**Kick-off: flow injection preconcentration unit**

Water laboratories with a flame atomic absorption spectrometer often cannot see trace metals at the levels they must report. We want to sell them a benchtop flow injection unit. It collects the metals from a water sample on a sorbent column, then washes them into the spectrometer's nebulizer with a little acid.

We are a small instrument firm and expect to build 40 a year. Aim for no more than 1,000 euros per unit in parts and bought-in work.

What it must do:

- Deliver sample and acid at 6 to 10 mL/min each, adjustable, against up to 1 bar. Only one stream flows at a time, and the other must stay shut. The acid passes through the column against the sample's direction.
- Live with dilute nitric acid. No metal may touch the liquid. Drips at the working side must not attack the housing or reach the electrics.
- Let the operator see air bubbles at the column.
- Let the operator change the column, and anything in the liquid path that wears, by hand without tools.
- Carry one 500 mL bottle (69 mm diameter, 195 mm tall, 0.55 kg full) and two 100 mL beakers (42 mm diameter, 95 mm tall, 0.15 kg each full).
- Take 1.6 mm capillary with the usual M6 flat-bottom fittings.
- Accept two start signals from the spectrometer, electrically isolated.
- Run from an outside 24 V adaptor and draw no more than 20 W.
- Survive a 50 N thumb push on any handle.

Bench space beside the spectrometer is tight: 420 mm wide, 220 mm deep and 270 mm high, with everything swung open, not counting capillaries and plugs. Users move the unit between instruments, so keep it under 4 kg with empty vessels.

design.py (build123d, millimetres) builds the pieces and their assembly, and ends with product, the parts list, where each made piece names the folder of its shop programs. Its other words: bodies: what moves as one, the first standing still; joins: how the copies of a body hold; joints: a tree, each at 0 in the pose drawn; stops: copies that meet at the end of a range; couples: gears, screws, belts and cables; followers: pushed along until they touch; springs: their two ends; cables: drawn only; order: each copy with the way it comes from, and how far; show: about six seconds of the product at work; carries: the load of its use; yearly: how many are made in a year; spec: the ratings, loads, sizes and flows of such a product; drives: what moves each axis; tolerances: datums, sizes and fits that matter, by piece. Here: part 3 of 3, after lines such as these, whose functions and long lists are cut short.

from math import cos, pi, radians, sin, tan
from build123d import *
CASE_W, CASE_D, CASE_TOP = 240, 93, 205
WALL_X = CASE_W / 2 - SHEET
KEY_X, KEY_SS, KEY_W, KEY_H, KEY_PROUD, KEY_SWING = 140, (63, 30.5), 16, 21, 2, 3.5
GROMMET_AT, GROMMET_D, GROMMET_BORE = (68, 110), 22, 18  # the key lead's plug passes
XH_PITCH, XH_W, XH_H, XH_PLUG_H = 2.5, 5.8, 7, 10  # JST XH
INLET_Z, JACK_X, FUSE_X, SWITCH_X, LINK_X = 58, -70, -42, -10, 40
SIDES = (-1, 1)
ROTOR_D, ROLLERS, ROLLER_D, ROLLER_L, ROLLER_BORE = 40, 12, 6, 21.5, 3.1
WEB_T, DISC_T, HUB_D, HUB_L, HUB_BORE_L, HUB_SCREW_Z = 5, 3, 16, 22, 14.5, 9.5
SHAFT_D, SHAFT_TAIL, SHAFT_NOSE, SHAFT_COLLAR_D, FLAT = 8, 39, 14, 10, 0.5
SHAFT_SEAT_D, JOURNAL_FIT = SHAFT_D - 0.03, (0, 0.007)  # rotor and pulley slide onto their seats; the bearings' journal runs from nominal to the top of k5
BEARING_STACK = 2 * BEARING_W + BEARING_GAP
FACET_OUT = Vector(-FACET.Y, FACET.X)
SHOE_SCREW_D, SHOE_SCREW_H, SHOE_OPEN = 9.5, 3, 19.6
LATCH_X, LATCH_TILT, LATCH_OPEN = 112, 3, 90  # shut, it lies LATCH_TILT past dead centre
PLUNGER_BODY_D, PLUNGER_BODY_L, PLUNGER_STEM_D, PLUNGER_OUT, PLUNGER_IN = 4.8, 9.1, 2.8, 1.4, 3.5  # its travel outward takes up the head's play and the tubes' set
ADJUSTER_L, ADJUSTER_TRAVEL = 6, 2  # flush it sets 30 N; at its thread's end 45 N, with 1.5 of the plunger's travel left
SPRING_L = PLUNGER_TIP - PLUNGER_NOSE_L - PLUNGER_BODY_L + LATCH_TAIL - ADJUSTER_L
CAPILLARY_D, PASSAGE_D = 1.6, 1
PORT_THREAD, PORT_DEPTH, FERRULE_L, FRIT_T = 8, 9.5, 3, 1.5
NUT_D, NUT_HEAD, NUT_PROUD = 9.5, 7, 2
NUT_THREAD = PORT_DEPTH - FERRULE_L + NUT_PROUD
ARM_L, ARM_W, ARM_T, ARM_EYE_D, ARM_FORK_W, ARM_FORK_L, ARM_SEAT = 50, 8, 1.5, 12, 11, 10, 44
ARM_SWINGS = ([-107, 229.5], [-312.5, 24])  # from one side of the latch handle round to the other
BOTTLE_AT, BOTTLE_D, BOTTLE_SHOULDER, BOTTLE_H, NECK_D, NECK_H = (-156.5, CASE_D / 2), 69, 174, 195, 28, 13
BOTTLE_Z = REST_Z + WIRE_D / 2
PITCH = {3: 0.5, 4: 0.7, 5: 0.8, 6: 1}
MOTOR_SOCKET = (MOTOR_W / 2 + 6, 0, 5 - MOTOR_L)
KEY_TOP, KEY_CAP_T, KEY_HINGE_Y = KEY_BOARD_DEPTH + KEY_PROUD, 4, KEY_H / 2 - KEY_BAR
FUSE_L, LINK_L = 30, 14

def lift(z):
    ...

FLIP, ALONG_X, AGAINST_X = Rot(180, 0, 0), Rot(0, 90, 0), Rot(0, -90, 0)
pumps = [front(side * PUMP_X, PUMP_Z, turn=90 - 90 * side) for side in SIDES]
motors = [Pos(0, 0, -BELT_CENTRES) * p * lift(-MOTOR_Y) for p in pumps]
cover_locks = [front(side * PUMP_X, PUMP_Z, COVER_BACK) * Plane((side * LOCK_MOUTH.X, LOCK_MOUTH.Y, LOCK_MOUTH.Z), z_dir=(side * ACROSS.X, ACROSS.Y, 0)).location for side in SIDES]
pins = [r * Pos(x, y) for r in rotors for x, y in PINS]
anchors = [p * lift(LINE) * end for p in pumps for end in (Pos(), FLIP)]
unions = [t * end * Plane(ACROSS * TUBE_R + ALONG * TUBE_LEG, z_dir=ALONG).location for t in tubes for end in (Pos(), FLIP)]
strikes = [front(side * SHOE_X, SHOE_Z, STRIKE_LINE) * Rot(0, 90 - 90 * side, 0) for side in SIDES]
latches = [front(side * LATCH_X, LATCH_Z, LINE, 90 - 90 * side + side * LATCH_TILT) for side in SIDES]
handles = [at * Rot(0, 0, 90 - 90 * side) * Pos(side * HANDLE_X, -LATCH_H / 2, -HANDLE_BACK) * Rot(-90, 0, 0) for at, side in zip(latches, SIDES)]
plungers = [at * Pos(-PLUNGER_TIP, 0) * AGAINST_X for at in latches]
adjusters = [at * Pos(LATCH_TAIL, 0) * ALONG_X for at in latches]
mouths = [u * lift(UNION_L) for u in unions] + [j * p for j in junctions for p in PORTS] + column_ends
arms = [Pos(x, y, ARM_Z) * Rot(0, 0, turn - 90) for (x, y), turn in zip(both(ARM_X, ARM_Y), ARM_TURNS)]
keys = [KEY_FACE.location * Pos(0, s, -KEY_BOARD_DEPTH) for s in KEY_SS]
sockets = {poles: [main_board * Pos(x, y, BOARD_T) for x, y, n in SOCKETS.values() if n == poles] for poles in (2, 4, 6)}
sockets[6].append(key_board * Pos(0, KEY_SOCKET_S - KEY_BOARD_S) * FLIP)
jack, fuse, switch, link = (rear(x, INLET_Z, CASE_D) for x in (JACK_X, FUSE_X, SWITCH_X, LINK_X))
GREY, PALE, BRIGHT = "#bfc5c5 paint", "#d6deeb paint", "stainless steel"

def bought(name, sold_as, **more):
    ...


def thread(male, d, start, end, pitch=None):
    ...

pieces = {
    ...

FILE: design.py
    **bought("Ferrule", "flangeless ferrule for 1.6 capillary, ETFE", finish="white plastic", material="PTFE", grams=0.05),
    **bought("Capillary nut", "flangeless nut M6 for 1.6 capillary, PEEK", finish="#cdbf8e plastic", material="PEEK", grams=0.9, threads=[thread(True, 6, NUT_PROUD, NUT_PROUD - NUT_THREAD)]),
    **bought("Arm nut", "ISO4035 M4", finish=BRIGHT),
    **bought("Holder washer", "ISO7089 M4"),
    **bought("Holder nut", "ISO4032 M4"),
    **bought("Bottle", "laboratory bottle 500 mL, neck 28", finish="#e4e4ea plastic", material="HDPE", grams=42, threads=[thread(True, NECK_D, BOTTLE_H, BOTTLE_H - 10, 3)]),
    **bought("Bottle cap", "pierced screw cap 28", finish="#24282a plastic", material="PP", grams=4, threads=[thread(False, NECK_D, 0, -10, 3)]),
    **bought("Beaker", "tall glass beaker 100 mL", finish="clear", material="glass", grams=42),
}

NAMES = ("left", "right")
FRONT, BACK, ABOVE, BELOW, LEFT, RIGHT = (0, -1, 0), (0, 1, 0), (0, 0, 1), (0, 0, -1), (-1, 0, 0), (1, 0, 0)


def some(name, *numbers):
    return [f"{name}-{n}" for n in numbers]


def share(name, count, n):
    """The n-th lot of so many copies."""
    return some(name, *range(count * (n - 1) + 1, count * n + 1))


def spot(place):
    return [round(v, 3) for v in place.position]


def way(place):
    return [round(v, 5) for v in Plane(place).z_dir]


def put(what, side=None, travel=30, **more):
    step = {"put": [what] if isinstance(what, str) else what, **more}
    return {**step, "from": side, "travel": travel} if side else step


def group(name, *steps):
    return {"group": name, "steps": list(steps)}


bodies, joints, couples, stops, followers, springs, drives = {"frame": []}, [], [], [], [], [], []
# A thread locker that spares acrylic is on the latch pivots and stops, the arm studs' nuts, and all screws of rotors, shoes, pulleys and motors; it has no join here
joins = [
    ["Console wrap-1", "Console side-1", "weld"],  # TIG, outside corner, dressed
    ["Nameplate-1", "Face shield-1", "glue"],
    ["Tray liner-1", "Base-1", "rests"],
    ["Liner rim-1", "Tray liner-1", "glue"],
    ["Liner bead-1", "Tray liner-1", "glue"],
    ["Liner bead-1", "Face shield-1", "glue"],
    ["Key frame-1", "Console wrap-1", "glue"],
    ["Key membrane-1", "Key frame-1", "glue"],
    ["Bottle-1", "Bottle rest-1", "rests"],
    ["Column-1", "Column clip-1", "snap"],
    ["Junction-1", "Junction sleeve-1", "press"],
    ["Junction-2", "Junction clip-1", "snap"],
    ["Grommet-1", "Side wall-1", "snap"],
    ["Power switch-1", "Rear cover-1", "snap"],
    *[[c, "Tray liner-1", "rests"] for c in some("Beaker", 1, 2)],
    *[[c, "Base-1", "glue"] for c in share("Foot", 4, 1)],
    *[[c, "Front panel-1", "press"] for c in share("Flush stud", 4, 1) + some("Latch bush", 1, 2) + share("Clinch nut", 5, 3)],
    *[[c, "Console side-1", "press"] for c in some("Flush stud", 5, 6)],
    *[[c, "Console wrap-1", "weld"] for c in some("Weld standoff", 1, 2)],  # by capacitor discharge, before coating
    *[[c, "Shell-1", "press"] for c in some("Top stud", 1, 2) + some("Clinch nut", 1, 3, 5, 7, 9)],
    *[[c, "Side wall-1", "press"] for c in some("Clinch nut", 2, 4, 6, 8, 10)],
    *[[c, "Rear cover-1", "press"] for c in share("Standoff", 4, 1)],
    *[[c, "Key board-1", "solder"] for c in some("Key body", 1, 2) + ["Power lamp-1", "Key header-2"]],
    *[[c, "Main board-1", "solder"] for c in some("Four-pole header", 1, 2, 3) + ["Supply header-1", "Key header-1"]],
    *[[f"{kind} plug-{n}", f"{kind} header-{n}", "press"] for kind, n in (("Supply", 1), ("Four-pole", 1), ("Four-pole", 2), ("Four-pole", 3), ("Key", 1), ("Key", 2))],
    *[[f"Tube {part}-{n}", f"Pump tube-{(n + 1) // 2}", "press"] for part in ("union", "collar") for n in range(1, 9)],  # the collar squeezes the tube onto the union's barb
]

for n, side, name in zip((1, 2), SIDES, NAMES):
    rotor, motor, shoe, latch, plunger, arm, knob = (f"{name} {part}" for part in ("rotor", "motor", "shoe", "latch", "plunger", "arm", "knob"))
    bodies[rotor] = [f"{p}-{n}" for p in ("Pump shaft", "Rotor body", "Rotor disc", "Disc screw", "Hub screw", "Inner spacer", "Shaft spacer", "E-clip", "Pump pulley", "Pump pulley screw")]
    bodies[rotor] += share("Roller pin", ROLLERS, n) + share("Bearing inner ring", 2, n)
    bodies[motor] = [f"{p}-{n}" for p in ("Motor rotor", "Motor pulley", "Motor pulley screw")]
    bodies[shoe] = [f"{name.title()} shoe-1", f"Strike plate-{n}"] + share("Strike screw", 2, n)
    bodies[latch] = [f"{p}-{n}" for p in ("Latch block", "Latch handle", "Handle screw", "Latch pivot", "Adjusting screw", "Plunger spring")]
    bodies.update({plunger: [f"Plunger-{n}"], arm: [f"Guide arm-{n}"], knob: [f"Knob-{n}"], f"key {n}": [f"Key cap-{n}"]})
    joints += [
        {"name": f"pump {n}", "type": "hinge", "on": "frame", "moves": rotor, "at": spot(pumps[n - 1]), "axis": FRONT},
        {"name": motor, "type": "hinge", "on": "frame", "moves": motor, "at": spot(motors[n - 1]), "axis": FRONT},
        {"name": latch, "type": "hinge", "on": "frame", "moves": latch, "at": spot(latches[n - 1]), "axis": (0, side, 0), "range": [0, LATCH_OPEN], "holds_by": [f"Wave washer-{n}", f"Latch pivot-{n}"]},
        {"name": plunger, "type": "slide", "on": latch, "moves": plunger, "at": spot(plungers[n - 1]), "axis": way(plungers[n - 1]), "range": [-PLUNGER_IN, PLUNGER_OUT], "after": {latch: LATCH_OPEN}},
        {"name": shoe, "type": "hinge", "on": "frame", "moves": shoe, "at": spot(strikes[n - 1]), "axis": (0, side, 0), "range": [0, SHOE_OPEN], "after": {latch: LATCH_OPEN}, "holds_by": [f"Plunger-{n}", f"Strike plate-{n}"]},  # when shut; open, it lies on its stop
        {"name": knob, "type": "screw", "on": "frame", "moves": knob, "at": spot(arms[n - 1]), "axis": ABOVE, "pitch": PITCH[4], "range": [0, 11 * 360], "comes_out": True},
        {"name": arm, "type": "hinge", "on": "frame", "moves": arm, "at": spot(arms[n - 1]), "axis": ABOVE, "range": ARM_SWINGS[n - 1], "after": {knob: 180}, "holds_by": [f"Arm washer-{n}", f"Guide arm-{n}"]},
        {"name": f"key {n}", "type": "hinge", "on": "frame", "moves": f"key {n}", "at": spot(keys[n - 1] * Pos(0, KEY_HINGE_Y, KEY_TOP - KEY_CAP_T / 2)), "axis": RIGHT, "range": [0, KEY_SWING], "holds_by": [f"Key body-{n}", f"Key cap-{n}"]},
    ]
    stops += [
        {"joint": latch, "at": 0, "between": [f"Latch block-{n}", f"Strike plate-{n}"]},
        {"joint": latch, "at": LATCH_OPEN, "between": [f"Latch block-{n}", f"Latch stop-{n}"]},
        {"joint": shoe, "at": SHOE_OPEN, "between": [f"Strike plate-{n}", f"Latch block-{n}"]},
        {"joint": plunger, "at": PLUNGER_OUT, "between": [f"Plunger-{n}", f"Latch block-{n}"]},
        {"joint": plunger, "at": -PLUNGER_IN, "between": [f"Plunger-{n}", f"Adjusting screw-{n}"]},
        *[{"joint": arm, "at": end, "between": [f"Guide arm-{n}", f"Latch handle-{n}"]} for end in ARM_SWINGS[n - 1]],
    ]
    followers.append({"joint": plunger, "between": [f"Plunger-{n}", f"Strike plate-{n}"], "toward": 1})
    springs.append({"copy": f"Plunger spring-{n}", "from": [latch, spot(adjusters[n - 1] * lift(-ADJUSTER_L))], "to": [plunger, spot(adjusters[n - 1] * lift(-ADJUSTER_L - SPRING_L))]})
    couples.append({"follows": motor, "drive": f"pump {n}", "between": [f"Motor pulley-{n}", f"Pump pulley-{n}"], "belt": f"Belt-{n}"})
    # In microsteps at 0.9 A the motor holds 0.22 N m and runs with 0.8 of that; the belt makes it 3.75 x 0.95 times as much
    drives.append({"joint": f"pump {n}", "by": [f"Motor stator-{n}", f"Motor rotor-{n}"], "rated": 0.63, "peak": 0.78, "speed": 360, "brake": False})
    joins += [[c, f"Rotor body-{n}", "press"] for c in share("Roller pin", ROLLERS, n)]
    joins += [[c, f"Pump shaft-{n}", "press"] for c in share("Bearing inner ring", 2, n)]  # pressed by the inner rings, with the anvil under the shaft's nose; the k5 journal is drawn at its nominal size
    joins += [[c, f"Bearing housing-{n}", "press"] for c in share("Bearing outer ring", 2, n)]  # a push fit, held by shoulder and circlip
    joins += [[f"E-clip-{n}", f"Pump shaft-{n}", "snap"], [f"Circlip-{n}", f"Bearing housing-{n}", "snap"], [f"Shaft seal-{n}", f"Bearing housing-{n}", "press"]]
    joins += [[t, a, "snap"] for t in share("Pump tube", 2, n) for a in share("Tube anchor", 2, n)]

for k, pin in enumerate(pins, 1):
    bodies[f"roller {k}"] = [f"Roller-{k}"]
    joints.append({"name": f"roller {k}", "type": "hinge", "on": f"{NAMES[k > ROLLERS]} rotor", "moves": f"roller {k}", "at": spot(pin * lift(WEB_T + HUB_L / 2)), "axis": FRONT})


def fittings(*numbers):
    """Ferrule and nut into each of these ports."""
    return [put(f"{part}-{n}", path=[[14 * v for v in way(mouths[n - 1])], [0, -40, 0]]) for n in numbers for part in ("Ferrule", "Capillary nut")]


def pump_groups(n):
    out, latch = (SIDES[n - 1], 0, 0), way(adjusters[n - 1])
    return [
        group(f"shaft {n}", put(f"Pump shaft-{n}"), put([f"Bearing outer ring-{2 * n - 1}", f"Bearing inner ring-{2 * n - 1}"], BACK, 50)),
        group(f"housing {n}", put(f"Bearing housing-{n}"), put(f"Shaft seal-{n}", BACK), put(f"@shaft {n}", BACK, 50),
              put(f"Inner spacer-{n}", BACK, 50), put(f"Bearing spacer-{n}", BACK, 50), put([f"Bearing outer ring-{2 * n}", f"Bearing inner ring-{2 * n}"], BACK, 50),
              put(f"Circlip-{n}", BACK), put(f"Shaft spacer-{n}", BACK), put(f"E-clip-{n}", (-out[0], 0, 0), 20)),
        group(f"rotor {n}", put(f"Rotor body-{n}"), put(share("Roller pin", ROLLERS, n), FRONT)),
        group(f"cover {n}", put(f"Rotor cover-{n}"),
              *[put(what, way(anchors[k - 1] * Plane((0, 0), z_dir=FACET_OUT).location)) for k in (2 * n - 1, 2 * n) for what in (f"Tube anchor-{k}", share("Anchor screw", 2, k))]),
        group(f"shoe {n}", put(f"{NAMES[n - 1].title()} shoe-1"), put(f"Strike plate-{n}", ABOVE), put(share("Strike screw", 2, n), ABOVE)),
        group(f"latch {n}", put(f"Latch block-{n}"), put(f"Latch handle-{n}", way(handles[n - 1])), put(f"Handle screw-{n}", BACK), put(f"Plunger-{n}", latch, 50), put(f"Plunger spring-{n}", latch), put(f"Adjusting screw-{n}", latch)),
        group(f"motor {n}", put(f"Motor plate-{n}"), put([f"Motor stator-{n}", f"Motor rotor-{n}"], BACK), put(share("Motor screw", 4, n), FRONT),
              put(f"Motor pulley-{n}", FRONT), put(f"Motor pulley screw-{n}", out)),
    ]


def pump_steps(n):
    out, ends = (SIDES[n - 1], 0, 0), range(4 * n - 3, 4 * n + 1)
    return [
        put(f"@rotor {n}", FRONT, 50), put(f"Hub screw-{n}", out), put(share("Roller", ROLLERS, n), FRONT), put(f"Rotor disc-{n}", FRONT), put(f"Disc screw-{n}", FRONT),
        put(share("Cover post", 2, n), FRONT), put(share("Head screw", 2, n), BACK), put(f"@cover {n}", FRONT, 50), put(f"Lock screw-{n}", way(cover_locks[n - 1]), 10),
        put(share("Pump tube", 2, n), in_place="threaded"),
        *[put(f"Tube {part}-{k}", way(unions[k - 1]), 12) for k in ends for part in ("collar", "union")], *fittings(*ends[::-1]),
        put(f"Shoe post-{n}", FRONT, 50), put(f"Post screw-{n}", BACK), put(f"@shoe {n}", FRONT, 50), put(f"Shoe screw-{n}", FRONT),
        put(f"@latch {n}", FRONT, 50), put(f"Wave washer-{n}", BACK), put(f"Latch pivot-{n}", BACK),
        put(f"Pump pulley-{n}", BACK), put(f"Pump pulley screw-{n}", out, 20), put(f"@motor {n}", BACK), put(f"Belt-{n}", in_place="threaded"), put(share("Plate screw", 3, n), BACK),
    ]


KEY_OUT, KEY_IN = way(keys[0]), way(keys[0] * FLIP)
order = [
    *pump_groups(1),
    *pump_groups(2),
    group("upper junction", put("Junction-1"), *fittings(9, 10, 11)),
    group("lower junction", put("Junction-2"), *fittings(12, 13, 14)),
    group("column", put("Column-1"), put("Frit-2", BELOW), *fittings(16), put("Sorbent bed-1", in_place="poured"), put("Frit-1", ABOVE), *fittings(15)),
    group("shield", put("Face shield-1"), put("Nameplate-1", FRONT), put(some("Arm stud", 1, 2), ABOVE), put(some("Arm nut", 1, 2), BELOW, 20)),
    group("front", put("Front panel-1"), put(share("Flush stud", 4, 1), FRONT), put(share("Clinch nut", 5, 3), BACK), put(some("Latch bush", 1, 2), FRONT), put(some("Latch stop", 1, 2), FRONT), put(some("Stop nut", 1, 2), BACK),
          put("@housing 1", BACK), put("@housing 2", BACK), put(share("Housing screw", 6, 1), FRONT),
          put(share("Pillar", 6, 1), BACK), put(share("Panel screw", 6, 1), FRONT), put("@shield", FRONT),
          *pump_steps(1), *pump_steps(2),
          put(["Junction clip-1", "Column clip-1", "Junction sleeve-1"], FRONT), put([*share("Clip screw", 4, 1), "Junction screw-1"], FRONT, 40),
          put("@lower junction", path=[[0, -2.6, 0], [0, 0, 15], [0, -40, 0]]), put("@column", FRONT), put("@upper junction", FRONT, 40),
          put(some("Guide arm", 1, 2), ABOVE), put(some("Arm washer", 1, 2), ABOVE), put(some("Knob", 1, 2), ABOVE), put(share("Tie bar", 4, 1), BACK)),
    group("keypad", put("Key board-1"), put(["Key body-1", "Key cap-1"], KEY_OUT), put(["Key body-2", "Key cap-2"], KEY_OUT), put("Power lamp-1", KEY_OUT), put("Key header-2", KEY_IN)),
    group("console", put("Console wrap-1"), put(some("Weld standoff", 1, 2), KEY_IN), put("Console side-1", RIGHT), put(some("Flush stud", 5, 6), RIGHT),
          put("@keypad", path=[[14 * v for v in KEY_IN], [-40, 0, 0]]), put(some("Board screw", 5, 6), KEY_IN, 80), put("Key plug-2", KEY_IN, 60), put(some("Console spacer", 1, 2), LEFT),
          put("Key frame-1", KEY_OUT), put("Key membrane-1", KEY_OUT)),
    group("right wall", put("Side wall-1"), put(some("Clinch nut", 2, 4), ABOVE, 5), put(some("Clinch nut", 6, 8, 10), FRONT, 100), put("Grommet-1", RIGHT),
          put("@console", RIGHT), put(some("Case screw", 5, 6), LEFT)),
    group("hoop", put("Bottle hoop-1"), put(some("Holder boss", 1, 2), RIGHT)),
    group("rest", put("Bottle rest-1"), put(some("Holder boss", 3, 4), RIGHT)),
    group("controller", put("Main board-1"), put(["Supply header-1", "Key header-1", *some("Four-pole header", 1, 2, 3)], FRONT)),
    group("back", put("Rear cover-1"), put(share("Standoff", 4, 1), BACK), put("@controller", FRONT), put(share("Board screw", 4, 1), FRONT),
          put(["Supply jack-1", "Fuse holder-1", "Power switch-1", "Link socket-1"], BACK, 40), put(["Jack nut-1", *some("Panel nut", 1, 2)], FRONT, 40),
          put(["Supply plug-1", "Key plug-1", *some("Four-pole plug", 1, 2, 3)], FRONT)),
    group("liner", put("Tray liner-1"), put("Liner rim-1", ABOVE)),
    put("Shell-1"), put(some("Top stud", 1, 2), ABOVE), put(some("Clinch nut", 1, 3), ABOVE, 5), put(some("Clinch nut", 5, 7, 9), FRONT, 100),
    put("@hoop", LEFT), put("@rest", LEFT), put(share("Holder washer", 4, 1), RIGHT), put(share("Holder nut", 4, 1), RIGHT),
    put("@right wall", BELOW), put(some("Nut M3", 1, 2), BELOW, 10),
    put("Base-1", BELOW), put(share("Cover screw", 4, 1), BELOW), put(share("Foot", 4, 1), BELOW),
    put("@front", FRONT, 200), put(share("Case screw", 4, 1), BACK),
    put("@back", BACK, 50), put(some("Cover screw", *range(5, 11)), BACK),
    put("@liner", FRONT, 110), put("Liner bead-1", in_place="poured"), put(some("Beaker", 1, 2), ABOVE), put("Bottle-1", ABOVE, 200), put("Bottle cap-1", ABOVE),
]


def cable(d, finish, *route):
    """A run through places, which give its heading, and plain points between them."""
    points = [p.position if isinstance(p, Location) else Vector(p) for p in route]
    headings = [Plane(p).z_dir if isinstance(p, Location) else (points[k] - points[k - 1]).normalized() + (points[min(k + 1, len(route) - 1)] - points[k]).normalized() if k < len(route) - 1 else points[k] - points[k - 1] for k, p in enumerate(route)]
    return {"d": d, "finish": finish, "through": [["frame", [round(v, 2) for v in p], [round(v, 3) for v in h.normalized()]] for p, h in zip(points, headings)]}


def leaves(n):
    """From the floor of port n out through its nut."""
    return [mouths[n - 1] * lift(z) for z in (-PORT_DEPTH, NUT_PROUD + NUT_HEAD)]


def enters(n):
    return [p * FLIP for p in leaves(n)[::-1]]


def capillary(*route):
    return cable(CAPILLARY_D, "#ecebe6 plastic", *route)


def plug_top(socket, x=0):
    return socket * Pos(x, 0, XH_PLUG_H)


cap_hole, fork = Pos(*BOTTLE_AT, BOTTLE_Z + BOTTLE_H), arms[0] * Pos(ARM_SEAT, 0)
SERVICE_LOOP = [(101, 80, 100), (98, 76, 122), (80, 72, 138), (60, 68, 126), (40, 64, 119), (28, 60, 132), (27, 59, 152)]  # slack to draw the rear cover back by 100 and reach its plugs
motor_leads = [m * Pos(MOTOR_SOCKET) * ALONG_X for m in motors]

# Liquid, in PTFE capillary 1.6 x 0.8. The pump that stands still pinches its two lines shut.
#   Pump 1: beaker, left front tube, lower junction, up the column, upper junction, left rear tube, waste.
#   Pump 2: bottle, right rear tube, upper junction, down the column, lower junction, right front tube, nebulizer.
#   A bore of 2.3 on a radius of 19.4, less what the rollers take, gives 0.25 mL a turn: 5 to 11 mL/min at 20 to 44 rpm.
#   Each plunger's 30 N, settable to 45, gives each of six pinches 10.7 to 16 N; the 0.85 wall seals 1 bar with about 8 to 12.
#   A rotor then takes 0.24 to 0.36 N m of its drive's 0.63, and a latch shuts with about 14 N, while the other hand steadies the case.
# Supply:
#   24 V, 2 A from an outside adaptor: jack, 1.25 A fuse, rocker switch (it cuts both drives), J1, reverse diode.
#   5 V, 30 mA from the regulator on the main board: microcontroller, drivers' logic, lamps.
#   Motor 1 and 2, 0.9 A a phase at the peak, and at most 0.4 A each from 24 V: A4988 drivers A1 and A2 (1 A without a heat sink), by J2 and J3 and four-core leads.
#   Keys 1 and 2, their lamps and the power lamp: microcontroller, by J4 and a six-core lead to the key board.
#   Run lines 1 and 2 from the spectrometer: link socket, four-core lead, J5, optocouplers. No brakes, encoders or fan.
cables = [
    capillary((14, -66, 17), (26, -66, 34), (27, -65, 60), (18, -62, 90), (-2, -58, 114), (-29, -52, 146), (-47, -48, 181), (-51, -46, 201), fork, (-49, -44.5, 234), (-48, -36.5, 242), (-46.5, -28.5, 234), (-43, -27.5, 212), *enters(2)),
    capillary(*leaves(1), (-31, -23, 50), *enters(12)),
    capillary(*leaves(14), *enters(16)),
    capillary(*leaves(15), *enters(11)),
    capillary(*leaves(10), (-31, -19, 209.5), *enters(4)),
    capillary(*leaves(3), (-41, -14, 44), (-52, -16, 24), (-76, -18, 17.5), (-100, -15, 21), (-119, -9, 26), (-135, 0, 22), (-147, 12, 15), (-153, 24, 12), (-158, 60, 4), (-158, 110, 1)),
    capillary(cap_hole * lift(5 - BOTTLE_H), cap_hole, (-152, 44, 243), (-140, 40, 261), (-122, 35, 271), (-104, 30, 272), (-82, 22, 264), (-56, 11, 248), (-33, -3, 231), (-18, -19, 222), (2, -30, 213), (22, -31, 201), (29, -20, 178), (23, -11, 141), (20, -9, 105), (21, -8, 72), (26, -9, 54), (35, -12, 52), *enters(8)),
    capillary(*leaves(7), (31, -19, 209.5), *enters(9)),
    capillary(*leaves(13), (31, -23, 50), *enters(6)),
    capillary(*leaves(5), (37, -29, 215), (35, -32, 233), (41, -37, 247), (52, -43, 252), (67, -51, 246), (84, -60, 231), (116, -68, 192), (150, -74, 149), (174, -78, 113), (186, -76, 99), (193, -68, 99), (192, -60, 111), (185.5, -50, 128), (191, -48, 137.5), (202, -55, 134), (216, -62, 120)),
    cable(1.5, "red plastic", jack * Pos(2, 0, -13) * FLIP, fuse * Pos(-5, 0, 6 - FUSE_L) * ALONG_X),
    cable(1.5, "red plastic", fuse * lift(-FUSE_L) * FLIP, (-28, 52, INLET_Z), switch * Pos(-3.5, 0, -17.1)),
    cable(1.5, "red plastic", switch * Pos(3.5, 0, -17.1) * FLIP, (-5, 62, 76), (-4.5, 60, 148), plug_top(sockets[2][0], XH_PITCH / 2) * FLIP),
    cable(1.5, "black plastic", jack * Pos(-2, 0, -13) * FLIP, (-66, 60, 59), (-48, 53, 63), (-32, 57, 72), (-20, 60, 96), (-9, 60, 122), (-7.5, 60, 148), plug_top(sockets[2][0], -XH_PITCH / 2) * FLIP),
    *[cable(2.6, "black plastic", lead, *[(side * x, y, z) for x, y, z in SERVICE_LOOP], plug_top(socket) * FLIP) for side, lead, socket in zip(SIDES, motor_leads, sockets[4])],
    cable(2.6, "grey plastic", link * lift(-LINK_L) * FLIP, (33, 60, 73), (12, 57, 110), (9, 58, 147), plug_top(sockets[4][2]) * FLIP),
    cable(2.6, "grey plastic", plug_top(sockets[6][0]), (69, 58, 162), (88, 56, 156), (94, 56, 128), (93, 56, 92), (90, 56, 64), (100, 57, 51), (110, 60, 66), (108, 66, 98), Pos(WALL_X, *GROMMET_AT) * ALONG_X, Pos(CASE_W / 2 + 2, *GROMMET_AT) * ALONG_X, (137, 60, 101), plug_top(sockets[6][1]) * FLIP),
]


def pumping(n, angle):
    """A rotor's turn, with its rollers rolling back on the tubes."""
    return {f"pump {n}": angle, **{f"roller {k}": round(-angle * ROTOR_D / ROLLER_D) for k in range(ROLLERS * (n - 1) + 1, ROLLERS * n + 1)}}


product = {
    "name": "Flow injection preconcentration unit",
    "yearly": 40,
    "pieces": pieces,
    "bodies": bodies,
    "joins": joins,
    "joints": joints,
    "couples": couples,
    "stops": stops,
    "followers": followers,
    "springs": springs,
    "drives": drives,
    "cables": cables,
    "order": order,
    "tolerances": {"Pump shaft": {"features": [{"at": [SHAFT_D / 2, 0, -BEARING_STACK / 2], "size": JOURNAL_FIT}]}},
    "carries": [{"on": ["Bottle rest-1"], "newtons": 5.5}, {"on": ["Tray liner-1"], "newtons": 3}],
    "show": [
        {"move": {"left latch": LATCH_OPEN, "right latch": LATCH_OPEN, "left knob": 180, "right knob": 180}, "seconds": 0.8},
        {"move": {"left shoe": SHOE_OPEN, "right shoe": SHOE_OPEN, "right arm": -45}, "seconds": 0.6},
        {"move": {**pumping(1, 60), **pumping(2, 60)}, "seconds": 0.5},  # the tubes are run in
        {"move": {"left shoe": 0, "right shoe": 0, "right arm": 0}, "seconds": 0.6},
        {"move": {"left latch": 0, "right latch": 0, "left knob": 0, "right knob": 0}, "seconds": 0.8},
        {"move": {"key 1": KEY_SWING}, "seconds": 0.2},
        {"move": pumping(1, 360), "seconds": 1.4, "steady": True},  # sample onto the column
        {"move": {"key 1": 0, "key 2": KEY_SWING}, "seconds": 0.2},
        {"move": pumping(2, 360), "seconds": 1.4, "steady": True},  # eluent back through it
        {"move": {"key 2": 0}, "seconds": 0.2},
    ],
    "spec": {
        "grams": 3150,
        "volts": 24,
        "watts": 20,
        "loads": [
            *[{"joint": f"pump {n}", "newton_metres": 0.36} for n in (1, 2)],
            {"joint": "right latch", "newtons": 50},  # a thumb on the handle; the left latch is its mirror image
            *[{"in": c, "bar": 1} for c in ("Column-1", "Junction-1", "Junction-2")],
        ],
        "mates": [[f"Motor plate-{n}", "NEMA 17"] for n in (1, 2)] + [[c, "M6"] for c in ("Column-1", "Junction-1", "Junction-2")],
    },
}
